**Kick-off: remote-controlled battle robot toy**

Our client, a consumer toy brand, wants a humanoid battle robot with lights, sound and a dart launcher for children from six up. We make it under contract, 100,000 a year. It sells in the lower middle of the market, so cost counts in every choice, but it must survive rough hands.

What it must do:
- Travel over smooth indoor floors at 0.13 m/s or more, turn, and shuffle as if walking.
- Raise its arms to horizontal within 1.5 s, and take no harm when a child forces or holds them.
- Carry at least six darts, be ready for the next shot within 1.5 s, and shoot 1.5 m.
- Light up its eyes and chest, and hold two minutes of sound.
- Obey the brand's existing 38 kHz infrared handset, and a hand waved 100 mm in front of it.
- Play for half an hour on one charge from a USB lead. The battery may be reached only with a tool.

Limits:
- At most 420 mm high, 320 wide and 160 deep as displayed, elbows bent; at most 1.3 kg.
- It stands on a 10° slope in any pose.
- ISO 8124-1 applies. Parts that a child can grip bear a 70 N pull. Darts do not fit the small-parts cylinder and carry no more than 0.08 J. The launcher must not fire pencils, nails or other found objects.
- A 15 N push on the head, with the feet held, breaks nothing.

The brand's character is an armoured hero in white, red and silver, with broad shoulders and one armed hand. Children will lift it by whatever sticks out.

We have the usual toy factory: moulding, die casting, stamping, spraying and pad printing, sewing, board assembly and packing lines, with suppliers for motors, cells, springs, turned and headed parts, textiles and card.

**Design reasoning**

**What the brief comes to in numbers**

I allow 1.1 kg: 45 g for the head, 430 for the torso, 200 for both arms, 180 for the legs and 260 for the feet. That puts the mass centre about 190 mm up. The hardest loads come from the child: 70 N on a hand, a wing or a foot, and 15 N on the head.

**A walk without walking motors**

A true walker stands on one leg. With each leg 43 mm off centre, a 1.3 kg robot needs 12.8 N × 43 mm = 0.55 N m at that hip, and several such joints. Rigid legs on wheels are cheapest, but cannot shuffle.

I put driven wheels in the feet and let the legs swing. Both legs hang on one 6 mm steel shaft. In each, a link 19 mm behind the hip axis makes a parallelogram, so the sole stays flat and the torso upright. An acetal rocker in the pelvis makes the legs swing in opposition. Both feet forward make it slide, opposite ways turn it, and alternate pulses make it shuffle.

Each foot has a 130-size motor and an 81:1 train. At 8,000 rpm the 30 mm wheels turn at 99 rpm, or 0.155 m/s. The motor gives 1 mN m × 81 × 0.6 = 0.05 N m. The tyres slip at about 0.035, so the floor protects the gears.

**Staying up on ten degrees**

On the slope the mass centre moves 190 × tan 10° = 33 mm. Two 100 g arms held level, their mass 80 mm out, move it 200 × 80 / 1,100 = 15 mm further forward and, by lifting it, another 3. That makes 51 mm, before any play in the legs. Idlers under a plain toe, 45 mm ahead of the body's middle, would let the robot tip, so the toes are 20 mm longer and carry them 65 mm ahead, 103 mm from the axle. Facing uphill, arms swung 10° back add 200 × 80 × sin 10° / 1,100 = 3 mm to the 33, and the axle lies only 38 mm behind the middle. With play the robot would tip back over it, so each heel has a lip 58 mm behind the middle and 1 mm off the floor, on which it comes to rest after leaning 3°. Each 0.1 mm of play over 19 mm leans the robot by 0.3°. So the hip block holds shaft and pins between narrow lands with 0.05 mm of play.

**Arms that a child may twist**

70 N on a hand 155 mm from the shoulder is 10.9 N m. On the output gear's 12 mm pitch radius that would put 900 N on a small tooth, so a plain geared arm loses. I put a toothed face clutch under a coil spring between gear and arm. It slips at about 0.2 N m, which is 17 N at the teeth. No hard stop is needed; a cam closes a switch as the arm passes 60°.

A worm and two clusters give 432:1, and 1 mN m × 432 × 0.35 = 0.15 N m. A 100 g arm with its mass 80 mm out needs 0.08. The worm holds the arm up without current. Elbows and neck are friction joints moved by hand, so no wire enters the arms.

The shoulders carry wings, which become handles. 70 N at the tip acts 49 mm from four hollow 5.5 mm pegs. The worst peg sees about 190 N, or 12 MPa in shear. The armed hand is a free-spinning wheel with blunt hooked blades.

**Eight darts, two strikers**

Eight fixed barrels would need eight strikers, springs and releases. Two four-barrel drums need two strikers and two springs. One motor turns both through 567:1. Ramps on each drum push a striker back 4.8 mm and let it snap onto a dart. A quarter turn at 85°/s takes 1.06 s and fires two.

The spring rises from 10 to 17 N, so it stores 13.5 N × 4.8 mm = 0.065 J. Even if all of it reached the dart, that is below 0.08 J. I expect half: 8 m/s for a 1 g dart, which falls 241 mm in 0.22 s and so flies about 1.8 m.

The dart is 62 mm long. Its three fins pass slots in the breech that stop any blunt rod of 1.5 mm or more. A position switch parks the drums with both strikers uncocked. Two hinged chest doors cover the darts.

The ramps ask 2 × 17 N × 9.5 mm × tan 41° (30° of ramp at its crest and 11° of friction) = 0.28 N m, and thrust friction brings my estimate to 0.34. The motor's rated share is 0.33 and the cut-off 0.55. It therefore runs slightly over its rating for part of each turn.

**Shells, gears and pins at 100,000 a year**

Injection moulding suits the volume. Shells are ABS with walls of about 2 mm and mostly 1° of draft or more, split front and back or inner and outer, so that screws enter from behind or from the limbs' inner sides. Red trim is moulded in colour and cemented on; only the silver pieces are sprayed. Lenses are polycarbonate.

One 36/12 cluster gear of module 0.5 serves all five drives. Eleven are acetal. The last one in each shoulder and in the launcher bears the most, and is die-cast in zinc. Short pins with heads are cold-headed steel. Tyres and dart tips are TPE.

**Bought parts and wires**

I buy five motors, six LEDs, speaker, switches, battery with its charging lead, dowels, rings and screws. The 3.7 V, 900 mAh pack holds 3.3 Wh, and play draws about 3.3 W. That is an hour on paper, which leaves room for ageing and held motors. Each motor has its own resettable fuse.

Head wires pass through the hollow neck, which turns only ±30°. Each foot's pair enters the thigh 11.5 mm from the hip axis, where a 12° swing moves it 2.4 mm, and runs down inside the leg. The handset receiver and a 940 nm emitter share a small board behind a dark belly window. A black sleeve keeps the emitter's light from leaking to the receiver.

**Closing it, and opening it again**

Gearboxes are built and greased first, then feet, legs and arms. The torso front takes launcher, arms, head and legs. The back carries the main board and closes over them with four screws; battery, darts and doors follow. The leads are long enough to lay the back aside, and a comb behind the launcher holds their slack. The battery cover slides in under the pelvis and is held by a captive M2.5 screw in a brass insert. The price of this layout is 73 thread-forming screws, all of one size.

**Verdicts**

The model that follows still lacks the shutters asked for under found objects, and stronger leg links and rocker, and can't be released without them.

- Size: met, 381 × 282 × about 141 mm with the elbows at 30° and 40°, within 420 × 320 × 160.
- Mass: 1.1 kg by estimate; to be weighed.
- Floor speed: met, 0.155 m/s for the 0.13 asked. The sole clears the floor by only 2.5 mm, and the heels' lips by 1 mm, so carpet is out.
- Turn and shuffle: to be tested.
- Arms: speed met, 100° from the rearmost pose at 90°/s in 1.1 s, of 1.5 allowed. Clutch torque to be tested. It doesn't help a hand pulled sideways; the hub has to be worked out for that 10.9 N m.
- Darts: met, eight where six will do, with the next pair after 1.06 s, under 1.5. Range to be tested.
- Dart energy: met, 0.065 J, or 0.078 with a spring 20% too strong; the limit is 0.08.
- Small parts: the dart is longer than the cylinder's 57.1 mm depth, but not its 65 mm diagonal; to be tested in every position, and lengthened if it fits.
- Found objects: missed. Blunt rods of 1.5 mm and up cannot reach a striker, but thin wire can, and so may the sharp point of a nail. Each breech needs a shutter that only a dart's three fins together can open; its form has to be worked out and tested with nails, pins and wire, and it may cost some range.
- Half an hour of play: met on the energy sum, 3.3 Wh / 3.3 W = 1 h.
- Tool access: met by the cover's screw. Charging: the pack is unplugged, taken out and charged on the USB lead in the box. That lead, not in the model yet, has a charger for one lithium cell, 4.2 V and 0.5 A, and a socket like the robot's; 900 mAh takes two to three hours.
- Lights and sound: met, with six lamps and 170 s, over two minutes.
- Handset and gestures: to be tested.
- 10° slope: to be tested with its wheels chocked and free, and this is the weakest point. Some 0.4 mm of play in the legs' pivots adds about 4 mm either way. With its arms up that makes 55 mm in front, and the idlers stand at 65. Facing uphill it makes 40, past the axle; leaning the 3° until the heels' lips rest on the floor takes 190 × tan 13° + 3 + 4 = 51 mm, and the lips stand at 58. So the mass centre may lie up to 10 mm ahead of the body's middle or 7 mm behind it, and weighing has to show that it does. Without chocks, only friction in the foot drives keeps it from rolling. Each must hold 10.8 N × sin 10° × 15 mm / 2 = 0.014 N m, or be given a brake.
- 70 N pull: missed at the feet, the rest to be tested, cemented trim included. A toe pulled down puts 70 × 65 / 19 = 239 N on its leg link, far past buckling. A push of 70 N on each foot puts 70 × 139 / 24.5 = 397 N on each end of the rocker, close to acetal's strength, so its 4 mm must grow.
- 15 N on the head: missed, with 15 × (381 − 57) / (2 × 19) = 128 N in each leg link, which buckles at about 99 N. The link must be wider than 7 mm or of stiffer material; then to be tested.
- Rest of ISO 8124-1: to be tested.
- Cost: not costed; to be worked out before release.

design.py (build123d, millimetres) builds the pieces and their assembly, and ends with product, the parts list, where each made piece names the folder of its shop programs. Its other words: bodies: what moves as one, the first standing still; joins: how the copies of a body hold; joints: a tree, each at 0 in the pose drawn; stops: copies that meet at the end of a range; loops: pins that close a linkage; couples: gears, screws, belts and cables; followers: pushed along until they touch; rolls: how it runs on the floor; springs: their two ends; cables: drawn only; order: each copy with the way it comes from, and how far; show: about six seconds of the product at work; along: threaded on before the wire is fixed; yearly: how many are made in a year; spec: the ratings, loads, sizes and flows of such a product; drives: what moves each axis; tools: tool points with their payload. Part 1 of 5:

FILE: design.py
"""Humanoid battle toy robot: moulded shells, wheels in its feet, driven shoulders and a dart launcher in its chest."""
import math
from bisect import bisect
from functools import cache
from itertools import accumulate, combinations
from statistics import fmean

from build123d import *


# ---- Mouldings and screws
WALL = 2
THIN = 1.5  # trim, covers and gear cases
DRAFT = math.tan(math.radians(1))
PIN_DRAFT = math.tan(math.radians(0.6))  # bosses and wells
SHUT_OFF = math.tan(math.radians(3.2))  # the sides of notches, beside which the halves of a mould shut on each other
CORNER_R = THIN / 2  # inside corners of thin mouldings
BEVEL = 0.7  # the slope of a raised panel's edge
FAR = 400
SCREW_D, SCREW_L, SCREW_HEAD_D = 2.6, 8, 4.9  # thread-forming pan head
PILOT_D, PILOT_DEPTH, CLEAR_D = 2.1, 22, 2.9
BOSS_D, WELL_D, WELL_WALL, WELL_FLOOR, SPIGOT = 5.4, 5.8, 1.2, 1.8, 0.8
PEG_D, PEG_HOLE_D, FAR_PEG_HOLE_D = 3, 3.1, 3.4
PRESS = 0.045  # a hole is so much under the steel shaft that is pressed into it
LED_D, LED_HOLE_D = 3, 3.1
X, Y, Z = Vector(1, 0, 0), Vector(0, 1, 0), Vector(0, 0, 1)
FRONT, BACK, INNER, OUTER, LEFT, RIGHT = -1, 1, -1, 1, 1, -1

# ---- Skeleton. Shells are drawn for the robot's left side, where they stand; forearms about their elbow.
HEIGHT = 381
NECK_Z, NECK_TURN = 318, 30
SHOULDER_Z, SHOULDER_RANGE = 297, (-10, 90)
ELBOW_X, ELBOW_Z, ELBOW_SPLAY, ELBOW_RANGE = 94, 240, 7, (0, 80)
ELBOW_BEND = {LEFT: 30, RIGHT: 40}
BLADE_Z = -78  # from the elbow
SEAM_X = 43  # of leg and foot, in one plane
HIP_Y, HIP_Z, ANKLE_Z, LINK_Y, STRIDE = -7, 196, 57, 12, 12
ROCKER_Z, ROCKER_ARM = 171.5, 28.5
AXLE_Y, WHEEL_D, IDLER_Y, IDLER_D = 38, 30, -65, 10  # on a slope of 10 degrees, with its arms up, the robot needs 55 in front
DRUM_X, DRUM_Z = 24, 251
HINGE_X, HINGE_Y, DOOR_OPEN = 47.5, -50.3, 90

# ---- Torso. A faceted body is a list of layers: (y, corners (x, z)); the first layer lies in the seam or inside another body.
CHEST_Y, PELVIS_Y, BELLY_Y = -47, -21.5, -33
RIM = [(31, 216.5), (41, 223), (59, 243), (61, 258), (61, 304), (58, 314), (50, NECK_Z)]
BELLY = [(0, RIM[:4]), (-27, [(28, 217.4), (37, 223), (55, 243), (55, 256)]), (BELLY_Y, [(26, 218), (44, 238), (44, 255)])]
CHEST = [(0, [(54, 238.4), *RIM[2:]]), (-16, [(49, 317.7), (57, 311)]), (-25, [(48, 309.5), (58.5, 299)]), (-34, [(59.5, 287), (59.5, 259), (57, 245)]),
         (-41, [(22, 292), (46, 291)]), (CHEST_Y, [(47, 239.6), (52, 244), (52, 274), (20, 277)])]
BREAST = [(-20, [(3.5, 240.5), (16.5, 229.8), (42.8, 229.8), (54, 242), (54, 254), (3.5, 254)]), (CHEST_Y, [(4.5, 241), (17, 230.6), (42, 230.6), (51, 241), (51, 252), (4.5, 252)])]
BROW = [(-36, [(9, 272.2), (46, 272.2), (52, 285), (43, 291), (27, 288), (22, 282)]), (-49, [(45, 272.6), (42, 283), (26, 284)]), (-55, [(12, 272.7), (30, 272.7), (21, 277)])]
VENT_RIM = [(28, 310.5), (54, 310.5), (54, 318), (49, 323), (30, 323)]
VENT = {FRONT: [(0, VENT_RIM), (-14, [(30.5, 321.5), (48, 321.5), (53, 317)]), (-25, [(31, 311.5), (47, 311.5), (46, 314.5), (31, 317.5)])],
        BACK: [(0, VENT_RIM), (17, [(30, 311.5), (52, 311.5), (52, 317), (48, 320), (31, 320)])]}
SHOULDER_BLADES = [(0, RIM), (34, [(29, 217.6), (38, 224), (57, 245), (59, 259), (59, 298), (56, 311)]), (42, [(49, 317.1), (54, 300), (53, 254), (26, 228)]), (47, [(38, 307), (38, 258), (14, 234)])]
HIPS_RIM, CROTCH_RIM = [(24.3, 174), (24.3, 224)], [(16, 161), (17, 184)]
HIPS = {FRONT: [(0, HIPS_RIM), (-15, [(24, 174.3)]), (PELVIS_Y, [(23.8, 179), (23.8, 223)])], BACK: [(0, HIPS_RIM), (18, [(24, 174.4)]), (29, [(23.6, 184), (23.6, 223)])]}
CROTCH = {FRONT: [(0, CROTCH_RIM), (PELVIS_Y, [(15.2, 161.5), (16.2, 183)])], BACK: [(0, CROTCH_RIM), (31, [(15, 161.6), (16, 183)])]}
RUMP = [(20, [(14, 176), (17, 226)]), (31, [(13.5, 177), (16, 225)]), (36, [(0, 196), (11, 203), (12, 222)])]
EYELET = (41, 323.5, 5.5, 7)  # x, z, radius and width of the lug on each shoulder
# raised and sunk panels: corners (x, z) on the left half
FRONT_PANELS = [[(0, 294.5), (12, 294.5), (11.5, 299), (7, 302), (0, 302)], [(0, 305), (10, 306), (17, 315), (0, 315)], [(16, 299.5), (20, 298), (32, 305), (25, 309)],
                [(27, 280), (35, 280), (35, 286), (27, 286)], [(35, 274), (44, 274), (50, 283.5), (42, 283)], [(53, 250), (56, 252), (56.5, 278), (53, 273)], [(30, 220.5), (33, 222), (39, 228), (33, 227.5)],
                [(14, 305.5), (16.5, 304.5), (25, 313), (21, 314.5)]]
COLLAR_RIBS = [[(0, 295.5), (4.2, 295.5), (4.2, 300.5), (0, 300.5)], [(5.6, 295.5), (7.4, 295.5), (7.4, 300), (5.6, 300.5)], [(8.6, 295.5), (10.4, 295.5), (10.2, 298.3), (8.6, 299.2)]]
COLLAR_SLOT = [(19.6, 300.6), (20.8, 300), (27.4, 304.9), (25.8, 305.8)]
VENT_SLOTS = [[(x, 312.3), (x + 1.6, 312.3), (x + 1.6, top), (x, top + 0.3)] for x, top in ((32.5, 315.8), (35.3, 315.2), (38.1, 314.7), (40.9, 314.1), (43.7, 313.6))]
BACK_PANELS = [[(16, 268), (41, 281), (51, 262), (26, 246)], [(27, 290.5), (42, 290.5), (42, 304.5), (27, 304.5)], [(7, 290), (14.5, 274.5), (25, 279), (25, 298), (17, 305.5), (10.5, 305)],
               [(0, 274.5), (5.5, 277), (8, 281), (4.8, 289), (7.5, 303), (0, 303)], [(2, 273), (5, 267.5), (11, 267.5), (12.5, 271), (7.5, 276)], [(0, 262), (9, 262), (8, 266), (0, 266)],
               [(0, 255), (11, 255), (9.5, 259), (0, 259)], [(0, 248), (13.5, 248), (12, 252), (0, 252)], [(10.8, 261), (13.5, 265), (23.5, 244.5), (18.5, 242)],
               [(44, 292), (47, 292), (47, 304), (44, 304)], [(43.5, 289), (47.5, 289), (50.5, 275), (48, 276)], [(0, 223.5), (12, 228), (26, 238.5), (24, 241.5), (12, 234), (0, 229.5)],
               [(0, 172), (9, 172), (4, 194), (0, 194)], [(18, 201), (21.5, 201), (21.5, 212), (18, 212)]]
BACK_SLATS = [[(9.3, 290), (12, 294), (19.8, 280.5), (16, 278.5)], [(13, 295.5), (15.5, 298), (23.5, 285), (21.2, 281.8)], [(21, 264), (22.5, 261), (44, 271), (42.5, 274)], [(36.5, 295.5), (39.5, 295.5), (39.5, 298.5), (36.5, 298.5)]]
BAY = [(8.7, 243.8), (8.7, 266), (11, 269.5), (42, 269.5), (42, 236), (40, 234.3), (19, 234.3)]
DOOR = [(CHEST_Y - 0.2, [(6.5, 243), (6.5, 267), (9.5, 271.8), (44.2, 271.8), (44.2, 235), (41, 232), (18, 232)]),
        (-51.5, [(7, 243.3), (7, 266.8), (9.8, 271.5), (43.9, 271.5), (43.9, 235.3), (40.8, 232.4), (18.2, 232.4)]), (-56, [(12, 246), (12, 268), (29, 268), (29, 237), (21, 237)])]
DOOR_PANELS = [[(28, 256), (29.5, 268), (32.5, 270), (42, 270), (40, 267)], [(20.5, 252), (25, 252), (25, 257), (20.5, 257)], [(27.5, 246), (31, 242), (41, 250), (38, 255)],
               [(14, 245), (22, 238), (23.5, 239), (15.5, 246), (15.5, 254.5), (19, 255), (19, 256.5), (14, 256.5)], [(38, 234.5), (41, 234.5), (42, 237), (41, 239.5), (38, 239.5), (37, 237)]]
DOOR_SLOT, DOOR_WINDOWS = [(30.8, 246.3), (31.8, 245.1), (37.3, 250), (36.4, 251.3)], (247, 254.2)
YOKE = [(0, 240), (4.4, 240.4), (3.4, 244), (3.2, 262), (5, 268), (8.5, 274), (21, 283), (25, 291), (44, 299), (52, 291.5), (58, 288.5), (57, 299), (49, 309.5), (46.5, 309.5), (18, 294), (20.5, 290.5), (12, 284.5), (0, 279.5)]
YOKE_RIDGE = [(24, 294.2), (25.5, 292.8), (43.5, 301), (42.5, 303.2)]
CHEST_LENS = [(0, 280), (11.7, 285), (19.5, 290.5), (17.5, 292), (0, 291)]
BELLY_TRIM = [(0, 218.5), (22, 218.5), (25.5, 222), (25.5, 229.4), (16.3, 229.4), (5.5, 238), (0, 238)]
BELLY_RIBS = [(221.2, 223.4, 22), (224.8, 227.8, 24.5), (229.4, 231.6, 13)]  # from z, to z, half length
SENSOR_WINDOW = [(0, 220), (3.5, 220.8), (5.5, 224), (5, 229), (3.6, 235), (2, 236.5), (0, 236.8)]
SHIELD = [(PELVIS_Y, [(10, 162), (19, 188), (24, 200), (20, 216.3)]), (-26, [(8.5, 163)]), (-31, [(7, 178), (15, 191), (12, 215.8)]), (-35, [(5, 182), (11, 193), (9, 202)])]
SHIELD_EAR = [(PELVIS_Y, [(12, 186), (18, 186), (25.5, 194), (33, 211), (31, 216.3), (12, 216.3)]), (-24, [(24.5, 195), (32, 211), (30.5, 215.8)]), (-30, [(13, 200), (16, 196), (19, 210), (13, 215.5)])]
SHIELD_PANELS = [[(0, 204.5), (8.5, 204.5), (11.5, 214.2), (0, 214.2)], [(0, 164), (7, 164), (6.5, 177), (0, 177)], [(12.5, 207), (15, 206), (18.5, 212), (16, 213.5)], [(18, 202), (21, 200.5), (26, 208), (23, 210)],
                 [(11.5, 178), (13, 177), (17.5, 189), (20, 195), (18, 196), (14.5, 189)]]
SHIELD_BEZEL = [(0, 180.5), (6.5, 180.5), (12.3, 194.3), (8.6, 203), (0, 203)]
SHIELD_SLOTS = [[(x, 207.5), (x + 1.6, 207.5), (x + 1.6, 212.7), (x, 212.7)] for x in (0.6, 3.4, 6.2)]
SHIELD_RIVETS = [(2.8, 174.5), (4.2, 166.5)]
WAIST_LENS = [(0, 184), (4.5, 184), (9, 194.5), (6.5, 200), (0, 200)]
TURRET_X, TURRET_Y = 37.5, 31
TURRET_FOOT = [(0, [(11.5, -10), (11.5, 10)]), (6, [(11.3, -9.8), (11.3, 9.8)]), (8.5, [(10, -9), (10, 9)])]
TURRET_TOWER = [(0, [(9.5, -8.5), (9.5, 8.5)]), (25, [(7.3, -4.5), (7.3, 5.5)]), (27, [(4, -3), (4, 4)])]
TURRET_FIN = [(8, [(6.2, -8.6), (6.2, 8.6), (9.4, -8.6), (9.4, 8.6)]), (29.5, [(6.6, -2), (6.6, 3), (7.8, -2), (7.8, 3)])]
TURRET_PEG_X, ROOF_SLOPE = 9, 0.9 / 42

# ---- Head. A smooth body is a list of rows: (z, from, to along the seam, from, to along the draw, fullness).
SKULL = [(318.6, -20, 20, -20, 17, 2.6), (330, -22.5, 22.5, -21, 21, 2.6), (341, -24.5, 24.5, -22.5, 24, 2.6), (352, -24.5, 24.5, -23.5, 25, 2.6), (379.5, -23, 23, -23.5, 24, 2.6)]
SKULL_ENDS = dict(start=(7, "dome"), end=(17, "dome"))
NECK_R, NECK_FLANGE_R = 13.5, 16.5
EAR_Z, EAR_R, EAR_X = 353, 9.5, 28.5
CREST_RIM = [(4.5, 368), (4.5, HEIGHT - 1), (3, HEIGHT)]
CREST = {FRONT: [(0, CREST_RIM), (-12, [(3.8, 379)]), (-21, [(3.8, 373.5)]), (-25.5, [(3.5, 368.6)])], BACK: [(0, CREST_RIM), (10, [(3.8, 379)]), (18, [(3.8, 374), (3.8, 368.6)])]}
HORN_RIM = [(20.5, 358), (24.5, 358), (23.1, 376), (21.5, 376)]
HORN = {FRONT: [(0, HORN_RIM), (-13, [(21, 358.6), (22.8, 358.6), (22.6, 366), (21.3, 366)])], BACK: [(0, HORN_RIM), (11, [(21.7, 372), (22.9, 372), (22.9, 375.7), (21.7, 375.7)])]}
JAW_RIM = [(21, 320.5), (25.2, 336), (25.2, 339.5)]
JAW = {FRONT: [(0, JAW_RIM), (-9, [(20, 320.8), (24.3, 336), (24.3, 339.2)]), (-14, [(16, 321.2), (21.8, 338.8)])], BACK: [(0, JAW_RIM), (7, [(19, 320.8), (24.4, 336), (24.4, 339.2)])]}
JAW_MARK, BROW_DROP = [(20.2, 329), (22.6, 335.5), (21, 335.5)], [(0, 361.5), (2.5, 362.5), (4, 367), (4, 369.5), (0, 369.5)]
NOSE = [(-21, [(4.5, 337), (2.5, 350)]), (-26, [(1.5, 339.5)]), (-24.5, [(1, 347)])]
CHIN = [(-13, [(5, 321.5), (8, 326), (6, 330)]), (-22, [(3, 323), (4.5, 326), (3, 329)])]
HELMET_PANELS = [[(0, 346), (2.8, 346.5), (4.6, 353), (8, 362.5), (15.5, 367.5), (12, 372), (0, 373)], [(11, 324), (13.5, 324), (17, 337), (21, 340), (21, 349), (18.5, 350), (14, 342)]]
FACE_PANELS = [[(6, 354), (19, 357), (17.5, 365.5), (9.5, 361)], [(0, 334), (3.5, 334), (5, 332.5), (5.5, 333.3), (4, 335.3), (0, 335.3)], [(15.5, 326), (17, 327), (19.5, 336.5), (18, 336)]]
NAPE_PANELS = [[(0, 335), (9, 333), (16, 334), (18, 342), (8, 342), (0, 344)], [(0, 368.5), (9, 368.5), (9, 372), (0, 372)]]
EYE = [(5.8, 352), (15.5, 354.5), (17, 351), (14, 347.3), (8, 347.5)]
EYE_X, EYE_Z = 11.8, 350.5
SPEAKER_Z, SPEAKER_D, SOUND_HOLES = 354, 28, [(0, 357), (9.3, 357), (-9.3, 357), (4.6, 364), (-4.6, 364), (4.6, 349), (-4.6, 349)]
HEAD_SCREWS = [(14.5, 365.5, -3), (-14.5, 365.5, -3), (0, 329, -3)]  # a screw's place, then the level at which boss and well meet

# ---- Upper arm and wing: layers (depth from the seam, corners (x, z)), alike in front and behind
ARM_ROOT = [(0, [(62.5, 262), (66, 258), (80, 258), (106, 272), (108, 300), (100, 319), (66, 319), (62.5, 316)]), (16, [(63.2, 268), (78, 265), (102, 275), (103, 300), (96, 314), (63.2, 311)]), (19.5, [(83, 274), (99, 276), (99, 311), (83, 311)])]
PAULDRON = [(0, [(62, 304), (68, 290), (77, 286), (85, 291), (95, 339), (92, 345), (62, 327)]), (16, [(62.5, 304), (68.3, 291), (77, 287), (84.3, 292), (94, 338.5), (91.5, 344), (62.5, 323)]), (22, [(65, 304), (70, 293), (77, 290), (82, 293), (85, 328), (65, 316)])]
BICEPS = [(0, [(72, 250.8), (110, 254.8), (110, 280), (72, 280)]), (9, [(72.4, 251.2), (109.6, 255.1), (109.6, 279), (72.4, 279)]), (17, [(83, 252.6), (103, 254.7), (100, 279), (85, 279)])]
ARM_PANELS = [[(88, 256.5), (99, 257.2), (99, 258.7), (88, 258)], [(87.5, 260.5), (98, 261.2), (98, 262.7), (87.5, 262)], [(89, 266), (94, 266), (94, 279), (89, 279)], [(64, 316), (90, 335), (88, 325), (90, 326), (92.5, 338), (90.5, 341.5), (64, 322)],
              [(67.5, 304), (71.5, 295), (77, 292.5), (79, 294.5), (79, 320), (67.5, 313)]]
ARM_DISC = (283, 10.5, 112)  # z, radius, x of its top
TONGUE_R, TONGUE_W = 12.3, 12
ARM_SCREWS = [(94, 265, 0), (77, 323, 0)]
WING = [(0, [(81, 292), (108, 291.5), (119, 300), (119, 327), (111, 332), (81, 336)]), (19, [(117, 301), (117, 324), (108, 292.2)]), (25, [(84, 293.3), (81.7, 315), (92, 327), (108, 325), (107, 293)]), (27.5, [(95, 294), (90, 320)])]
WING_TIP = [(0, [(104, 298.5), (132, 300), (141, 312), (133, 322.5), (104, 328)]), (10, [(131, 300.8), (139.5, 312), (132, 321.8)]), (21, [(105, 301), (120, 302), (120, 322), (105, 324)])]
WING_PANELS = [[(85, 294.5), (106, 294), (110, 297), (106, 306), (98, 308), (96, 317), (117, 317.5), (118.5, 320), (115, 322.5), (92.5, 325), (83.5, 315)], [(121, 318), (129, 316.8), (134.5, 312), (133, 309.5), (135, 307.8), (138, 312), (130.5, 319.7), (121, 321)]]
WING_RIVETS, WING_RIBS = [(97, 301.5), (99.5, 297)], [(104, 333), (108, 332.4), (125, 324), (128.5, 323.4)]  # ribs across its top: x, z
WING_ROOM, WING_ROOM_DEPTH = [(70.5, 280.5), (108.5, 280.5), (108.5, 302), (100.5, 321), (96, 345.5), (70.5, 345.5)], 22.4
WING_SCREWS, WING_PEGS = [(112, 316, -4), (127, 311, 0)], [(90, 298), (94, 307)]
WING_PEG_D, WING_PEG_SHOULDER_D, WING_PEG_CORE_D = 5.5, 7, 3  # a child lifts the robot by a wing, and so by these pegs

# ---- Forearm and hands, hanging from the elbow: layers (distance from the seam, corners (y, z))
FOREARM = {LEFT: [(-66, -16, 16, -15, 19, 3), (-52, -19, 19, -18, 23, 3), (-36, -20.5, 21, -21, 26, 3), (-10, -20.5, 21.5, -22, 26, 3)],
           RIGHT: [(-58, -16, 17, -17, 19, 3), (-46, -19, 20, -20, 24, 3), (-34, -20.5, 21, -22, 26, 3), (-10, -20.5, 21.5, -22, 26, 3)]}
FOREARM_FLAT = 23  # the seat of its plate
CHEEK_R, CHEEK_X = 12, 16
FORK = [(0, [(-15, -42), (15, -42), (9, BLADE_Z), (-9, BLADE_Z)]), (14, [(-12, -43), (12, -43), (7.5, BLADE_Z + 1), (-7.5, BLADE_Z + 1)])]
FORK_HUB_R, FORK_HUB_X = 10.5, 17.5
FOREARM_PANELS = [[(-15, -30), (13, -30), (11, -44), (5, -53), (-9, -53), (-14, -42)]]
FOREARM_FRONT = {LEFT: [(0, -31), (13, -31.5), (12.5, -44), (8, -56), (0, -56.5)], RIGHT: [(0, -31), (13, -31.5), (12.5, -39), (9, -44), (0, -44.5)]}  # corners (distance from the seam, z)
FOREARM_BAND, FOREARM_RIBS = [(0, -24), (9, -24.4), (9, -28.6), (0, -29)], [[(0, z), (10, z - 0.3), (10, z - 2.5), (0, z - 2.8)] for z in (-28, -33, -38)]
FOREARM_PLATE = [(0, [(-15, -20), (-4, -15), (12, -20), (14, -34), (6, -52), (-8, -54), (-15, -38)]), (5.5, [(-10, -23), (8, -23), (9, -34), (3, -48), (-6, -49), (-10, -37)])]
FOREARM_PEGS = [(-1, -27), (-1, -39)]
FIST_RIM = [(-11, -67), (11, -67), (14, -74), (13, -88), (-13, -88), (-14, -74)]
FIST = [(0, FIST_RIM), (10, [(-10, -67.5), (10, -67.5), (13, -74), (12, -87), (-12, -87), (-13, -74)]), (15, [(-8, -72), (8, -72), (10, -84), (-10, -84)])]
FINGER_Y, FINGER_W, FINGER_END = (-9.9, -3.3, 3.3, 9.9), 5.4, -90
THUMB = [(0, [(-6, -69), (-16.5, -73), (-17, -81), (-6, -86)]), (11, [(-6.5, -70), (-15.5, -74), (-15.5, -80), (-6.5, -85)])]
FIST_SCREWS, WRIST_Z = [(1, -78, -3)], -66
FOREARM_SCREWS = {LEFT: [(0, 0, -6.85), (7, -45, 0)], RIGHT: [(0, 0, -6.85), (8, -31, 0), (0, BLADE_Z, -7.3)]}  # the first is the elbow's pivot
WRIST_BLADE, WRIST_BLADE_PEG = [(-8, -73), (1, -73), (2, -84), (-3, -94), (-7, -99.5), (-9, -100), (-10.3, -98.5), (-10, -84)], (-5, -80)
BLADES, BLADE_R, BLADE_HALF = 6, 29, 6.2
BLADE_HOOK = [(17, 1), (21, 4), (24.5, -1), (27, -7), (BLADE_R, -3), (28.6, 12), (26, 28), (22, 42), (18, 53)]  # radius and angle along one hook
BLADE_CROWN = [(15, 4), (19, 10), (22.5, 9), (25.3, 4), (26.8, 5), (26.3, 14), (24, 26), (20, 39), (16, 51)]
BLADE_GROOVE = [(13, 24), (18, 21), (22, 16), (24.5, 10.5), (23, 18.5), (19, 27), (13, 34)]
BLADE_PEGS = [(10, 0), (-10, 0)]

# ---- Leg and foot
THIGH = [(129, -19, 23, 20, 64, (3.2, 4)), (150, -22, 25, 19, 66, (3, 4)), (168, -23, 26, 18, 66, (3, 4)), (213, -22, 25, 10, 65, (2.6, 4))]
THIGH_ENDS = dict(start=(2.5, "flat"), end=(25, "dome"))
THIGH_INNER_X, THIGH_OUTER_X, LEDGE_Z = 25, 62.5, 167.5
SHIN = [(45, -17, 44, 12, 79, 3.4), (62, -17, 44, 13, 80, 3.4), (80, -17, 41, 15, 80, 3.2), (96, -15.5, 34, 18, 77, 3), (114, -14, 25, 21, 67, 3)]
SHIN_ENDS = dict(end=(6, "flat"))
SHIN_HEM = [(-30, 52), (-14, 51), (-4, 48), (6, 48), (44, 56), (60, 58)]
CALF_X, CALF_Y, CALF_Z, CALF_R, CALF_H, CALF_PEG = 76.5, 16, 72, 19, 8.5, 7
KNEE = [(0, [(-13, 104), (22, 104), (22, 136), (-13, 136)]), (15, [(-12.4, 104.5), (21.4, 104.5), (21.4, 135.5), (-12.4, 135.5)]), (19.2, [(-8, 105), (17, 105), (17, 135), (-8, 135)])]
KNEE_RIBS, KNEE_DISC = (117, 119.8, 122.6, 125.4), (4, 118, 9, 24.5)  # y, z, radius, reach from the seam
ROLL_Y, ROLL_Z, ROLL_R, ROLL_HALF = -12, 143, 15.5, {INNER: 11, OUTER: 8}
SHIN_PLATE = [(0, 64.5), (12, 65), (19, 68), (17, 85), (12, 88), (12, 97), (14, 99), (13.5, 105), (7, 108), (0, 108.5)]  # corners (distance from the seam, z)
HIP_PLATE = [(0, 172), (7, 175), (11, 184), (11, 198), (0, 203)]
CALF_PLATE = [(0, 58), (11, 58.5), (10, 78), (12, 86), (7, 94), (9, 101), (6, 107), (0, 108)]
SHIN_PADS = [[(0, 79), (8, 79.4), (8, 86.6), (0, 87)], [(0, 69), (17, 69.5), (17, 71), (0, 71.5)], [(0, 73), (16.5, 73.5), (16.5, 75), (0, 75.5)]]
CALF_PADS = [[(0, 78.5), (6.5, 79), (9, 85), (5.5, 91.5), (0, 92)], *([(0, z), (8, z + 0.3), (8, z + 2.3), (0, z + 2.6)] for z in (61, 66, 71))]
THIGH_BACK = {INNER: [(0, 149.5), (16, 150), (16, 156), (6, 156.5), (5.6, 175), (8, 180.5), (12, 184.5), (16, 186), (14, 195), (0, 199)], OUTER: [(0, 149.5), (14, 150), (15.5, 160), (15.5, 186), (11, 195), (0, 199)]}
THIGH_STEP = [(0, 160.5), (16, 161), (16, 167), (0, 170.5)]  # above the roll, on the inner half
ROLL_STEP = {INNER: (12.3, 15.5), OUTER: (11.3, 13)}  # radius and reach of the smaller drum at each end of the roll
SHIN_DOME, CALF_DOME = (97, 6), (101.5, 4.5)  # z, radius
LEG_SIDE_PANELS = [[(-6, 88), (24, 92), (17, 106), (-4, 106)], [(-9, 134), (14, 134), (16, 155), (-10, 155)]]
LEG_SCREWS = [(HIP_Y, ANKLE_Z, SEAM_X + 8), (-6, 107, SEAM_X), (0, 158, SEAM_X), (31, 75, SEAM_X + 6)]  # the first is the ankle's pivot
POD = [(0, [(-13, 143), (-19, 152), (-20, 172), (-12, 184), (14, 184), (21, 172), (20, 140), (12, 133), (-5, 133)]), (8, [(-17, 153), (-18, 171), (-11, 182), (13, 182), (20, 171), (19.3, 142)]), (18, [(-7, 140), (-9, 174), (-4, 179), (8, 179), (10.5, 172), (10.5, 140)])]
POD_FIN = [(0, [(-7, 170), (11, 170), (9, 197), (-3, 197)]), (8, [(-1.5, 196), (7.5, 196)]), (15, [(-4, 171), (8, 171), (7, 183), (-2, 183)])]
POD_PANELS = [[(-5, 142), (9, 142), (9, 155), (-5, 155)], [(-6, 163), (9, 163), (7, 176), (-4, 176)]]
POD_SLOTS = [[(-14.5, 153), (-11, 150), (-12, 171), (-15, 169)], [(12.5, 147), (15.8, 150), (15.8, 167), (12.5, 170)]]
POD_PEGS = [(2, 148), (2, 174)]
SOLE_Z, FOOT_TOP = 2.5, 44
FOOT = [(0, [(-46, SOLE_Z), (60, SOLE_Z), (60.5, 12), (54, FOOT_TOP - 1), (-16, FOOT_TOP), (-43, 22), (-46.5, 12)]), (21, [(-44, 3), (-44.5, 12), (-41, 21), (58.5, 3), (58.8, 12)]),
        (30, [(-10, 43), (47, 42)]), (32, [(-33, 3.2), (-33.5, 14), (-28, 24), (52, 3.2), (52, 22)]), (37.5, [(-16, 3.3), (42, 3.3), (-17, 21), (40, 21)])]
TOE = [(0, [(-72, SOLE_Z), (-72.5, 12), (-67, 25), (-50, 35.5), (-18, 35.5), (-18, SOLE_Z)]), (6, [(-72, 12.5), (-66.5, 24.6)]), (19, [(-69, 3.1), (-69.5, 11), (-63, 25), (-48, 35), (-19, 35), (-19, 3.1)])]
INSTEP = [(0, [(-27, 30), (-26, 39), (-20, 47), (-8, 47), (-8, 30)]), (21, [(-20, 31), (-20, 40), (-15, 45), (-9, 45), (-9, 31)])]
ANKLE_R, ANKLE_HALF = 9, 12
ANKLE_BLOCK = [(0, [(1, 35), (36.5, 35), (33, 56), (18, 65), (3, 65)]), (18, [(2, 36), (35.5, 36), (32, 55.5), (17.5, 64.3), (4, 64.3)])]
FOOT_DISC = (-5, 18, 8, 41)
FOOT_PANELS = [[(2, 21), (5, 18), (15, 22), (13, 37), (9, 37), (10, 25)], [(20, 26), (36, 16), (39, 19), (26, 29), (24, 35), (20, 35)], [(3, 7), (44, 7), (44, 10), (3, 12)], [(-24, 11), (-19, 11), (-19, 16), (-24, 16)],
               [(17, 15), (19.5, 12), (23.5, 12), (26, 15), (23.5, 18), (19.5, 18)], *([(43, z), (50, z), (50, z + 2), (43, z + 2)] for z in (12, 15.5, 19))]
HEEL_PLATE, HEEL_STEP = [(0, 8), (12, 9), (11, 16), (5, 34), (0, 37)], [(0, 14), (19.5, 15), (18, 30), (14, 39), (0, 40)]
HEEL_LIP = ((56.5, 58.5), (1.2, 4), 16)  # y, z and reach from the seam: it catches the robot when it leans back on a slope
FOOT_SCREWS = [(LINK_Y, ANKLE_Z, SEAM_X - 2.5), (-67, 14.5, SEAM_X - SPIGOT), (-16, 37.5, SEAM_X + 3), (44, 34.5, SEAM_X + 6)]  # the first is the link's pivot
TOE_PAD = 5.6  # ties the second one's boss to the toe's wall
TOE_MOUTH, TOE_MOUTH_TILT = (6.5, 19.5), 24  # from and to, from the seam: its well comes out through the toe's sloping face with a blunt edge

# ---- Inside the torso
NECK_FLANGE_Z, NECK_RING = 314.25, (27, 31, 2.5)  # the flange squeezes this foam washer by 30% under the torso's roof
NECK_LUG_R, NECK_LUG_L = 19, 5
TORSO_SCREWS = [(23, 309.2, -5), (-23, 309.2, -5), (28.5, 223.3, -11), (-28.5, 223.3, -11)]
WELL_TIE = [(26, 221.7), (29.5, 216.3), (34.5, 219.6), (31, 225)]  # joins the lower wells to the wall
YOKE_PEGS, BELLY_PEGS = [(0, 255), (39, 300.5), (-39, 300.5)], [(19, 225.9), (-19, 225.9)]  # the yoke's first peg locates it, and the far ones have room
SHIELD_SCREWS = [(0, 207, PELVIS_Y), (0, 175, PELVIS_Y)]
CHEST_LED, WAIST_LED = (-38.5, 286), (PELVIS_Y + WALL, 192)  # y of the seat, z
HINGE_R, CHEST_KNUCKLE_R, DOOR_KNUCKLE, CHEST_KNUCKLES = 2.8, 3.1, (241.2, 259.95), [(235.5, 241), (260, 265.5)]
HINGE_PIN, HINGE_PIN_HEAD, HINGE_PRESS = (2, 29.5), (3.4, 0.8), 0.03  # a light press, which the small knuckle bears; the knurl holds the pin
DOOR_RING, DOOR_RING_SEAT = (2, 1.2), 0.75  # squeezed into its seat by the door's knuckle, so that the door stays where it is set
BOARD_T = 1.6
MAIN_BOARD, MAIN_BOARD_AT, MAIN_BOARD_HOLES = (60, 50), (38, 278.5), [(26, 21), (-26, 21), (26, -21), (-26, -21)]
SENSOR_BOARD, SENSOR_BOARD_AT, SENSOR_BOARD_HOLES = (29, 14), (-21.9, 228), [(11, 0), (-11, 0)]
EMITTER_AT, EMITTER_LEG, EMITTER_HOLE = (0, 4), 3, (2.54, 0.9)  # on the sensor board, facing the flat of the window; its legs as clipped; pitch and size of their holes
SLEEVE, SLEEVE_FITTED = (2.5, 0.5), 13.8  # bore and wall. Cut 14.5 long, it presses on the window and keeps the emitter's light off the receiver
BATTERY, BATTERY_AT = (20, 10, 47), (22.3, 170.5)  # pack 102045 with its protection board; y of its middle, z of its foot
BATTERY_PAD = (18, 1.5, 44)  # foam behind the pack: it keeps it still, and lets it swell by 1.2
BATTERY_WALL_Y, BATTERY_ROOF_Z, BATTERY_RIBS = 16.2, 218, (-6, 0, 6)  # the bay is shut off from the rest of the torso
BATTERY_SOCKET, BATTERY_SOCKET_AT = (5.8, 8, 8), (8.2, 11.45, 171)  # at the mouth of the hatch; the pack is taken out and charged on a USB lead
BATTERY_PLUG, PLUG_DEPTH = (4.5, 6.5, 7.5), 4
HATCH_X, HATCH_Z, HATCH_Y, HATCH_RIB_X = 10.2, (161.7, 170.3), 31, (5, 6.2)  # the cover slides in from behind
HATCH_SCREW_Z, HATCH_SEAT, HATCH_POST = 166.6, 26.8, (8.4, 15.8)
HATCH_SCREW, HATCH_WASHER = (2.5, 16), (4.5, 0.5)  # opened for each charge: M2.5, kept in the cover by a washer in its thread
HATCH_INSERT = (3.5, 4)  # brass, drawn at the size of its hole: its knurl stands 0.25 proud of that, and is melted in
SWITCH_Y, SWITCH_Z = 47 - WALL, 239
SWITCH_BODY, SWITCH_KNOB, SWITCH_TRAVEL, SWITCH_PITCH = (12.7, 6.4, 6.7), (3.9, 5), 2.2, 4.7  # slide switch SS12D10
DETECTOR, DETECTOR_PITCH, DETECTOR_LEG = (8, 4.2, 6), 5, 3.5  # position switch
PLUNGER_D, PLUNGER_TOP, PLUNGER_STROKE, PLUNGER_PRESS = 1.8, 9.5, 3, 2.5  # it closes after 1.4; a cam presses it by 2.5
EYE_BAR_Y = -12
SPEAKER_Y, SPEAKER_T = 17, 5

# ---- Gears, module 0.5: 36/12 clusters serve in all five drives
MODULE, PRESSURE_ANGLE, SHIFT, BACKLASH = 0.5, 20, 0.3, 0.1
PINION_TEETH, WHEEL_TEETH, OUTPUT_TEETH, DRUM_TEETH = 12, 36, 48, 84
GEAR_W, PINION_W, CLUSTER_L, STAGE, END_PLAY = 3, 4.2, 7.5, 3.85, 0.15
CENTRES = MODULE * (PINION_TEETH + WHEEL_TEETH) / 2
PIN_D, PIN_SEAT_D, PIN_BOSS_D = 2, 2.05, 4.4
ZINC_GEAR_BORE = 2.06  # the last cluster of launcher and shoulders, whose small teeth bear the most, is die-cast in zinc, and runs greased on its steel pin
GATE_DIMPLE, GATE_DIMPLE_X = (2.2, 0.6), 5.5  # across and deep: it sinks the vestige of the gate in the axle gear's web
WORM_D, WORM_TURNS, WORM_LEAD = 6.3, 7, math.pi * MODULE
MOTOR_D, MOTOR_FLATS, MOTOR_L, MOTOR_NOSE, MOTOR_TAIL, MOTOR_SHAFT = 20, 15, 25, (6, 1.6), (10, 2), 9.5  # 130 size
MOTOR_EDGE_R = 1  # round the front of its drawn can
MOTOR_TAB, MOTOR_TAB_PITCH, TAB_WINDOW = (1.6, 0.4, 3), 15, (9.3, 1.8)  # the solder tabs on its end cap, and half the window that a gear case leaves for them

# ---- Shoulder drive, 432:1
WORM_X, CASE_X, LID_X = 42.3, 38.85, 53.55
SHOULDER_SHAFTS = [(0, SHOULDER_Z), (0, SHOULDER_Z - 15), (CENTRES, SHOULDER_Z - 15)]  # output, second and first cluster
WORM_Y, WORM_Z, SHOULDER_MOTOR_Z = 2 * CENTRES, SHOULDER_Z - 15, SHOULDER_Z - 25.5
SHOULDER_GEAR_X, OUTPUT_X, OUTPUT_W, OUTPUT_STUB = WORM_X - 1.8, 48.2, 3.7, 6
SHOULDER_BOX_SCREWS = [(-15.2, SHOULDER_Z - 12.5, WORM_X), (7.5, SHOULDER_Z - 29.8, WORM_X), (19.5, SHOULDER_Z + 0.5, WORM_X)]
SHOULDER_MOUNTS = [(31, SHOULDER_Z - 5, -9), (31, SHOULDER_Z + 5, -9)]
CLUTCH_Z, CLUTCH_TEETH, CLUTCH_H, CLUTCH_R, JOURNAL_D, CLUTCH_POST = 6, 12, 1.1, (4, 6.2), 14, 22.8  # along the output gear
HUB_D, HUB_FLOOR, HUB_END, HUB_EAR, HUB_EAR_W, HUB_EAR_R = 16, 9.8, 23.8, (17.8, 21.8), 7, 13.5
GATE_ROOM = 0.8  # for a gate's vestige, as beyond the tips of the ears
CAM_R, CAM_NOSE_R, CAM_TOP, DETECTOR_X = 10.75, 5.6, 8.7, 55.95  # the cam closes a switch as the arm rises past 60 degrees; the arm has no stop to break
DETECTOR_Y = CAM_R - PLUNGER_PRESS + PLUNGER_TOP
CLUTCH_SPRING = dict(wire=0.9, outer=8.6, active_coils=5, free_length=20, fitted_length=CLUTCH_POST - HUB_FLOOR)  # 21 to 24 N: slips at 0.2 N m, by motor or by hand, with 28 MPa in the last teeth
WASHER, ROCKER_WASHER = (2.8, 9, 0.8), (2.8, 12, 0.8)

# ---- Launcher, 567:1. The drums turn together: each quarter turn cocks both strikers and fires two darts.
LAUNCHER_FLOOR, LAUNCHER_STAGES, BAY_Y, BAY_R = -17.3, 4, -44, 15.4
LAUNCHER_BACK = LAUNCHER_FLOOR + (LAUNCHER_STAGES - 1) * STAGE + CLUSTER_L + 2 * END_PLAY
PLATE_BACK = LAUNCHER_BACK + WELL_FLOOR
LAUNCHER_PINS, LAUNCHER_PIN_L, LAUNCHER_MOTOR_Z = (DRUM_Z, DRUM_Z + CENTRES), 24, DRUM_Z + 2 * CENTRES
LAUNCHER_SCREWS = [(way * x, z, LAUNCHER_BACK) for x, z in ((DRUM_X, DRUM_Z + 25), (14, 228)) for way in (LEFT, RIGHT)]
LAUNCHER_MOUNTS = [(51, DRUM_Z, LAUNCHER_FLOOR - THIN), (-51, DRUM_Z, LAUNCHER_FLOOR - THIN)]
KEEPER_D = 4.4  # the post that keeps the motor in its socket
DRUM_Y, DRUM_L, BARRELS, BARREL_R, BARREL_D, BREECH_D = 8.5, 50, 4, 9.5, 7.2, 6.6  # y of the breech face, from which the drum is measured
DRUM_GEAR, DRUM_HUB = (-25.4, -22), (6.6, -6.3)  # the gear's two faces; the hub's diameter and its end
DRUM_PIN, DRUM_PIN_HEAD, DRUM_PIN_STEP = (4, 32), (6.6, 1.4), (3, 19.4)  # the head takes the spring's thrust; the step sets the end play
RAMP_H, RAMP_W, RAMP_ANGLES, RAMP_BOW = 5, 2.4, (57, 14, 11), 0.17  # foot, crest and drop, in degrees before a barrel; 39 degrees steep at the foot, 30 at the crest
DRUM_PARK = 23  # degrees past a barrel. From 19 to 25 both strikers rest on their stops and all barrels are free to load
TIMING_HOLE = (17.5, 45, 2.1)  # radius, angle and size: a jig's pins go through plate and drums, and set both drums to the park
SWITCH_ANGLE = 27  # from the top of the right drum: the switch drops off each ramp 1.5 degrees before the park, and the motor is braked
CUP_R, CUP_Y, CUP_WINDOW = 13.7, 14, (32.6, 11.6)  # the plate's cup round each breech; x and y from which it makes way for the shoulder's motor
DART_D, DART_PROUD, DART_HEAD, DART_SKIRT = 4, 1, (10, 11, 8), 1.5  # head: diameter, length from its seat, depth of the shaft in it
DART_SEAT = DART_PROUD + DRUM_L  # the head seats on the barrel, so that the tail stands proud. 62 overall: it does not go into the small-parts cylinder of ISO 8124-1
DART_L = DART_SEAT + DART_HEAD[2]
DART_FINS, DART_FIN, BREECH_PLAY, BREECH_T = (90, 210, 330), 1, 0.25, 2.5  # only these fins pass the breech: no rod of 1.5 or more reaches the striker
STRIKER_D, STRIKER_BODY, STRIKER_GAP, STRIKER_Z = 9, 12, 0.2, DRUM_Z - BARREL_R  # its shoulder stops on the cup's floor with the nose so far off the drum
STRIKER_NOSE, NOSE_W, NOSE_R = (-1.1, 2), 3.6, 1  # trailing and leading face: off centre, so that it fits its slot one way only
NOSE_L = CUP_Y + WELL_FLOOR - DRUM_Y - STRIKER_GAP
GUIDE_END, CAP_T, CAP_SCREW = 35, 2.4, 9  # the cap's screw stands so far inboard of the striker
GATE_GROOVE = (3, 3.8)  # across, and above the striker's axis: the vestige of its gate runs free in this groove of the guide
STRIKER_SPRING = dict(wire=0.7, outer=6.6, active_coils=8, free_length=24, fitted_length=17.2)
COMB_X, COMB_Z, COMB_H = (3, 7.3, 11.6), 233, 10  # the long leads are pressed between these prongs, so that their slack stays behind the launcher

# ---- Hips and foot drive, 81:1
HIP_SHAFT_D, HIP_SHAFT_L, HIP_TUBE_D = 6, 118, 10.4  # one shaft carries both legs, each in both its shells
HIP_PIN_D, HIP_PIN_L, HIP_PIN_HEAD, HIP_PIN_X, LINK_TUBE_D = 4, 34, (7, 1.6), SEAM_X + 1.6, 8  # the links' pins slide in, and their clips keep the legs on
CLIP, LINK_TUBE_X = (3.2, 7, 0.6), (14, 24.7)  # DIN 6799: groove, outside and thickness
CLIP_GROOVE = (LINK_TUBE_X[0] - 0.7 - HIP_PIN_X, LINK_TUBE_X[0] - 0.05 - HIP_PIN_X)  # along the pin
HIP_WEB, HIP_RIB_X = 2.4, (3.2, 5.2)  # two ribs lead the rocker's thrust into the front and back of the pelvis
ROCKER_T, ROCKER_HUB_R, ROCKER_NECK, ROCKER_BALL, ROCKER_POST, ROCKER_PAD = 4, 10, 5.4, 8, 8, 6.5
LINK_T, LINK_W, LINK_RIB, STRIDE_PAD = 3, 7, (1.8, 4), 3.3
LINK_HUB = SEAM_X - LINK_T / 2 - THIGH_INNER_X - STRIDE_PAD - END_PLAY  # it holds the pin square, and bears on the pad
ANKLE_HOLE_D, LINK_EYE_D = {INNER: 8.85, OUTER: 5.7}, 5.7  # close running fits on the screw bosses: the robot leans by the play of its legs' pivots
HIP_LAND_PLAY = 0.05  # between two narrow lands in each bore of the hip block, which give if the moulding is tight
HIP_WIRE = (2.5, 202.5)
AXLE_D, AXLE_Z, AXLE_L = 3, WHEEL_D / 2, 54
FOOT_PINS, FOOT_MOTOR_Y = [AXLE_Y - k * CENTRES for k in (3, 2, 1)], AXLE_Y - 4 * CENTRES
CHAMBER_X, CHAMBER_Y, CHAMBER_WALL = (-1, 16.5), (-15, 48.2), 2.4
FOOT_GEAR_X, AXLE_GEAR_X, WHEEL_X, WHEEL_W, RIM_D, IDLER_X, IDLER_W = 0.15, 11.6, 19.3, 7.5, 24, 4.4, 4
IDLER_PIN_L, IDLER_RIM, IDLER_WEB = 18, 1.2, 2.6  # the gate lies on the web, below the faces of hub and rim
SOLE = [(0, -39.3), (19, -38.5), (30, -22), (30, 48), (24, 54), (0, 55.1)]
SOLE_LEVELS, SOLE_HALF = (SOLE_Z, SOLE_Z + WALL), SOLE[2][0]  # flush with the foot: only the wheels and the heels' lips stand below it
RAIL_X, RAIL_Y, RAIL_Z = 33.5, (-15, 40), (5.3, 6.8)
TYRE_BEAD, TYRE_STRETCH = (2, 0.5), 0.5
TYRE_W, TYRE_EDGE_R = 6, 2  # narrower than its rim, so that the rubber touches neither heel, sole nor gear chamber
COVER_SCREWS = [(-10, 31, AXLE_Z), (24, 14, AXLE_Z), (24, -8, AXLE_Z)]
ELBOW_RING, ELBOW_RING_GAP = (5.5, 2), 1.55  # squeezed between tongue and cheek, it gives the elbow its friction


# ======================================================================== Bodies that the pieces are built from
def fused(shapes):
    first, *rest = shapes
    return Compound((first.fuse(*rest) if rest else first).solids())


def less(shape, *tools):
    return Compound(shape.cut(*tools).solids())


def common(shape, tool):
    return Compound((shape.intersect(tool) or Compound([])).solids())


def cut(*tools):
    add(list(tools), mode=Mode.SUBTRACT)


def both(shapes):
    """Left-hand shapes and their mirror images."""
    return [s for shape in shapes for s in (shape, shape.mirror(Plane.YZ))]


def whole(half):
    """The symmetric outline whose left half is given."""
    return [*half, *((-x, z) for x, z in reversed(half) if x)]


def pairs(outlines):
    return [o for half in outlines for o in ([whole(half)] if half[0][0] == 0 else [half, [(-x, z) for x, z in half]])]


def spot(axis, level, u, v):
    """A point at that level on an axis; (u, v) is (y, z) across X, (x, z) across Y and (x, y) across Z."""
    return Vector(level, u, v) if axis.X else Vector(u, level, v) if axis.Y else Vector(u, v, level)


def block(x, y, z):
    (x0, x1), (y0, y1), (z0, z1) = sorted(x), sorted(y), sorted(z)
    return Solid.make_box(x1 - x0, y1 - y0, z1 - z0, Plane((x0, y0, z0)))


def slab(axis, a, b):
    return block(*((a, b) if k else (-FAR, FAR) for k in axis))


def prism(axis, outline, a, b):
    return Solid.extrude(Face(Wire.make_polygon([spot(axis, a, *p) for p in outline])), axis * (b - a))


def rod(axis, at, a, b, d, end_d=None):
    """A cylinder or cone along an axis from level a to b."""
    plane = Plane(spot(axis, a, *at), x_dir=Y if axis.X else X, z_dir=axis * (b - a))
    return Solid.make_cylinder(d / 2, abs(b - a), plane) if end_d in (None, d) else Solid.make_cone(d / 2, end_d / 2, abs(b - a), plane)


def post(axis, at, tip, root, d, draft=PIN_DRAFT):
    """A drafted boss, or core pin, that has diameter d at its tip."""
    return rod(axis, at, tip, root, d, d + 2 * draft * abs(root - tip))


def turned(profile, axis=Z, at=(0, 0)):
    """A profile of (radius, level) turned about an axis."""
    return Solid.revolve(Face(Wire.make_polygon([spot(axis, level, at[0] + r, at[1]) for r, level in profile])), 360, Axis(spot(axis, 0, *at), axis))


@cache
def facet_planes(points):
    planes = {}
    for a, b, c in combinations(points, 3):
        (ux, uy, uz), (vx, vy, vz) = ([q - p for p, q in zip(a, k)] for k in (b, c))
        n = (uy * vz - uz * vy, uz * vx - ux * vz, ux * vy - uy * vx)
        if (size := math.hypot(*n)) > 1e-6:
            for nx, ny, nz in ([way * k / size for k in n] for way in (1, -1)):
                d = nx * a[0] + ny * a[1] + nz * a[2]
                if all(nx * x + ny * y + nz * z < d + 1e-7 for x, y, z in points):
                    planes[round(nx, 6), round(ny, 6), round(nz, 6)] = (Vector(nx, ny, nz), d)
    return list(planes.values())


def faceted(axis, layers, grow=0, twin=False):
    """The convex armour plate over the corners of its layers, with every facet but the first layer moved out by grow. A room (grow < 0) runs past the first layer. twin: symmetric in x."""
    points = tuple(dict.fromkeys(tuple(spot(axis, level, way * u, v)) for level, corners in layers for u, v in corners for way in ((1, -1) if twin else (1,))))
    base = axis * math.copysign(1, layers[0][0] - layers[-1][0])
    planes = [(n, d + (grow if n.dot(base) < 0.999999 else 0.5 * (grow < 0))) for n, d in facet_planes(points)]
    faces = []
    for n, d in planes:
        plane = Plane(n * d, z_dir=n)
        ring = [tuple(plane.origin + plane.x_dir * u + plane.y_dir * v) for u, v in ((-999, -999), (999, -999), (999, 999), (-999, 999))]
        for (mx, my, mz), e in ((tuple(m), e) for m, e in planes if m is not n):
            out = [mx * x + my * y + mz * z - e for x, y, z in ring]
            kept = []
            for p, q, s, t in zip(ring, ring[1:] + ring[:1], out, out[1:] + out[:1]):
                kept += [p] * (s <= 1e-8) + ([tuple(i + (j - i) * s / (s - t) for i, j in zip(p, q))] if min(s, t) < -1e-8 and max(s, t) > 1e-8 else [])
            ring = kept
        ring = [p for p, q in zip(ring, ring[1:] + ring[:1]) if math.dist(p, q) > 1e-6]
        if len(ring) > 2:
            faces.append(Face(Wire.make_polygon(ring)))
    return Solid(Shell(faces)).fix()


def sided(layers, side, seam=0):
    """Layers given by their distance from a seam, on one side of it."""
    return [(seam + side * depth, corners) for depth, corners in layers]

def corners(u, v, inset=0):
    (u0, u1), (v0, v1) = sorted(u), sorted(v)
    return [(u0 + inset, v0 + inset), (u1 - inset, v0 + inset), (u1 - inset, v1 - inset), (u0 + inset, v1 - inset)]


def rib(axis, u, v, tip, root, draft=PIN_DRAFT):
    """A drafted block, or pocket, that measures u by v at its tip."""
    return faceted(axis, [(root, corners(u, v, -draft * abs(root - tip))), (tip, corners(u, v))])


def in_plane(edges, axis, level):
    return [edge for edge in edges if all(abs((edge @ t).dot(axis) - level) < 1e-4 for t in (0, 0.5, 1))]


def sharp_edges(shape, hollow=True):
    """The edges at which two faces of a body meet in an inside corner, or else in an outside one."""
    sides, found = {}, []
    for face in shape.faces():
        for edge in face.edges():
            sides.setdefault(edge, []).append(face.normal_at(edge @ 0.5))
    for edge, (a, *others) in sides.items():
        if others and a.dot(others[0]) < 0.9 and shape.solid().is_inside(edge @ 0.5 + (a - others[0]).normalized() * 0.02) == hollow:
            found.append(edge)
    return found


def blunt(shape, axis, mouth, radius=CORNER_R):
    """A body or pocket with its outside corners rounded, but for those of the end that lies at mouth."""
    edges = sharp_edges(shape, hollow=False)
    return shape.solid().fillet(radius, set(edges) - set(in_plane(edges, axis, mouth)))


def coved(*shapes):
    """Bodies joined, with their inside corners rounded."""
    body = fused(shapes).solid()
    return body.fillet(CORNER_R, sharp_edges(body))


def faceted_room(axis, layers, twin=False, wall=THIN):
    """The room of a faceted shell, with every corner rounded by half its wall."""
    return faceted(axis, layers, -1.5 * wall, twin).offset_3d([], wall / 2)


def armour(axis, layers, grow=0, twin=False):
    """A faceted part of a shell's skin, or the rounded room within it."""
    return faceted_room(axis, layers, twin, WALL) if grow == -WALL else faceted(axis, layers, grow, twin)


def section(x, y0, y1, z0, z1, n, mid, slope, side, tilt):
    """One half of the outline across X at x: y0 to y1 wide at height mid. n: 2 an ellipse, 4 nearly square. It leans in from mid by slope and along X by tilt: the draft."""
    y, half, high, power = (y0 + y1) / 2, (y1 - y0) / 2, (z1 if side > 0 else z0) - mid, n[side < 0]
    lean = min(slope * abs(high), 0.6 * half)
    turns = [k * math.pi / 200 for k in range(201)]
    rise = [abs(math.sin(t)) ** (2 / power) if 0 < k < 200 else 0 for k, t in enumerate(turns)]
    fine = [(x + tilt * abs(high) * r, y + (half - lean * r) * math.copysign(abs(math.cos(t)) ** (2 / power), math.cos(t)), mid + high * r) for t, r in zip(turns, rise)]
    run = [0, *accumulate(map(math.dist, fine, fine[1:]))]
    spots = [(bisect(run, s := run[-1] * k / 12) - 1, s) for k in range(1, 12)]
    points = [fine[0], *(tuple(p + (q - p) * (s - run[i]) / (run[i + 1] - run[i]) for p, q in zip(fine[i], fine[i + 1])) for i, s in spots), fine[-1]]
    ways = [Vector(way * tilt * abs(high), -lean, way * high).normalized() * (run[-1] / 12) for way in (1, -1)]
    return Wire([Edge.make_spline(points, ways, parameters=list(range(13)), scale=False), Edge.make_line((x, y0, mid), (x, y1, mid))])


def rounded(row, depth, how):
    """Rows that close an end over depth: as a "dome", or "flat" with an edge of that radius."""
    x, y0, y1, z0, z1, n, mid = row
    y, out = (y0 + y1) / 2, []
    for f in (0.12, 0.2, 0.3, 0.4, 0.5, 0.6, 0.7, 0.8, 0.87, 0.93, 0.97, 0.99, 1):
        k, edge = (f, 0) if how == "dome" else (1, abs(depth) * (1 - f))
        out.append((x + depth * (1 - math.sqrt(1 - f * f)), y + (y0 - y) * k + edge, y + (y1 - y) * k - edge, mid + (z0 - mid) * k + edge, mid + (z1 - mid) * k - edge, n, mid))
    return out


def even(rows, count=20):
    """Rows at even steps, on curves that pass through the given ones and never overshoot them."""
    flat = [(*r[:5], *r[5], r[6]) for r in rows]
    steps = [math.hypot(b[0] - a[0], max(abs(v - u) for u, v in zip(a[1:5], b[1:5]))) for a, b in zip(flat, flat[1:])]
    rates = [[(v - u) / h for u, v in zip(a, b)] for a, b, h in zip(flat, flat[1:], steps)]
    slopes = [rates[0], *([2 * p * q / (p + q) if p * q > 0 else 0 for p, q in zip(a, b)] for a, b in zip(rates, rates[1:])), rates[-1]]
    out = []
    for i in range(count):
        s, k = i * sum(steps) / (count - 1), 0
        while k < len(steps) - 1 and s > steps[k]:
            s, k = s - steps[k], k + 1
        t, h = s / steps[k], steps[k]
        r = [(1 + 2 * t) * (1 - t) ** 2 * a + t * (1 - t) ** 2 * h * p + t * t * (3 - 2 * t) * b + t * t * (t - 1) * h * q for a, b, p, q in zip(flat[k], flat[k + 1], slopes[k], slopes[k + 1])]
        out.append((*r[:5], (r[5], r[6]), r[7]))
    return out


def smooth(axis, rows, side, grow=0, seam=0, start=None, end=None):
    """The half of an upright lofted body that lies on one side of its seam, drawn along X or Y, and grown by grow. A room (grow < 0) runs past the seam and past an open end."""
    rows = [(z, *((-b, -a) if axis.X else (a, b)), c, d, n if isinstance(n, tuple) else (n, n), seam) for z, a, b, c, d, n in rows]
    near = lambda rows, k: (rows[max(k - 1, 0)], rows[min(k + 1, len(rows) - 1)])
    slope = lambda rows, k, i: (near(rows, k)[1][i] - near(rows, k)[0][i]) / (near(rows, k)[1][0] - near(rows, k)[0][0])
    rows = [(r[0], *(r[i] - grow * math.hypot(1, slope(rows, k, i)) * (1 if i % 2 else -1) for i in range(1, 5)), *r[5:]) for k, r in enumerate(rows)]
    for way, how in ((1, start), (-1, end)):
        first, rest = (rows[0], rows[1:]) if way > 0 else (rows[-1], rows[-2::-1])
        first = (first[0] - way * (grow if how else grow < 0), *first[1:])
        rows = ((rounded(first, way * max(how[0] + grow, 1), how[1]) if how else [first]) + rest)[::way]
    rows = even(rows)
    steep = [min(math.hypot(1, max(abs(slope(rows, k, 1)), abs(slope(rows, k, 2)))), 4) for k in range(len(rows))]
    frame = Plane((0, 0, 0), x_dir=Z, z_dir=axis)
    return Solid.make_loft([frame * section(*r[:6], seam - side * 0.5 * (grow < 0), 2 * DRAFT * s, side, DRAFT * (1 - 2 * k / (len(rows) - 1))) for k, (r, s) in enumerate(zip(rows, steep))])


def stud(at, base, top, r, top_r, grow=0, crown=0):
    """A round, tapered swelling along X, grown by grow; its face rises by crown toward the middle."""
    way, slope = math.copysign(1, top - base), (r - top_r) / abs(top - base)
    wider, start, end = grow * math.hypot(1, slope), base - way * 0.5 * (grow < 0), top + way * grow
    return turned([(0, start), (r + wider, start), (top_r + wider - grow * slope, end - way * crown), *[(1.2, end)] * bool(crown), (0, end)], X, at)


def inward(outline, seam=None):
    """For each corner, the move that draws its two sides in by 1. A side that lies on the seam stays."""
    sides = list(zip(outline, outline[1:] + outline[:1]))
    turn = math.copysign(1, sum(p[0] * q[1] - p[1] * q[0] for p, q in sides))
    normals = [(turn * (p[1] - q[1]) / math.dist(p, q), turn * (q[0] - p[0]) / math.dist(p, q), not p[0] == q[0] == seam) for p, q in sides]
    moves = []
    for (a, b, s), (c, d, t) in zip(normals[-1:] + normals, normals):
        u, v = ((s * d - t * b) / (a * d - b * c), (t * a - s * c) / (a * d - b * c)) if abs(a * d - b * c) > 1e-6 else (a * s, b * s)
        moves.append(tuple(k / max(math.hypot(u, v) / 2, 1) for k in (u, v)))
    return moves


def inset(outline, by):
    return [(u + by * du, v + by * dv) for (u, v), (du, dv) in zip(outline, inward(outline))]


def bevelled(axis, outline, a, b, skin, seam):
    """An outline drawn along an axis from a to b, whose sides lean in where they come through the skin."""
    way, sides = math.copysign(1, b - a), list(zip(outline, outline[1:] + outline[:1]))
    width = abs(sum(p[0] * q[1] - p[1] * q[0] for p, q in sides)) / sum(math.dist(*side) for side in sides)
    lean = BEVEL * min(1, width / 2.2, min(math.dist(*side) for side in sides) / 2)

    def corner(p, move):
        ray = Axis(spot(axis, 0, *(c + 0.05 * m + 0.01 * (o - c) for c, m, o in zip(p, move, map(fmean, zip(*outline))))), axis)
        return p, move, max([way * a + 3.5, *(way * q.dot(axis) for q, _ in skin.find_intersection_points(ray))])

    def follow(p, q, splits=2):
        """More corners where the skin bulges between two."""
        if not splits or math.dist(p[0], q[0]) < 5:
            return [p]
        middle = corner(*([(i + j) / 2 for i, j in zip(p[k], q[k])] for k in (0, 1)))
        return follow(p, middle, splits - 1) + follow(middle, q, splits - 1) if abs(middle[2] - (p[2] + q[2]) / 2) > 0.5 else [p]

    ring = list(map(corner, outline, inward(outline, seam)))
    ring = [c for p, q in zip(ring, ring[1:] + ring[:1]) for c in follow(p, q)]
    at = lambda rise, level=None: [spot(axis, way * (top + rise) if level is None else level, *(c + lean * (rise + 0.5) * m for c, m in zip(p, move))) for p, move, top in ring]
    rings = [at(-2.4, a), at(-2.4), at(0.8), at(0.8, b)]
    faces = [rings[0], rings[-1]]
    for low, high in zip(rings, rings[1:]):
        for p, q, r, s in zip(low, low[1:] + low[:1], high[1:] + high[:1], high):
            faces += [[p, q, r, s]] if abs((q - p).cross(s - p).normalized().dot(r - p)) < 1e-8 else [[p, q, r], [p, r, s]]
    return Solid(Shell([Face(Wire.make_polygon(face)) for face in faces])).fix()


def panels(axis, outlines, a, b, skin, seam=None):
    """Raised panels with bevelled edges: outlines drawn along an axis from a to b, as far as a grown body reaches."""
    return common(skin, fused([bevelled(axis, outline, a, b, skin, seam) for outline in outlines]))
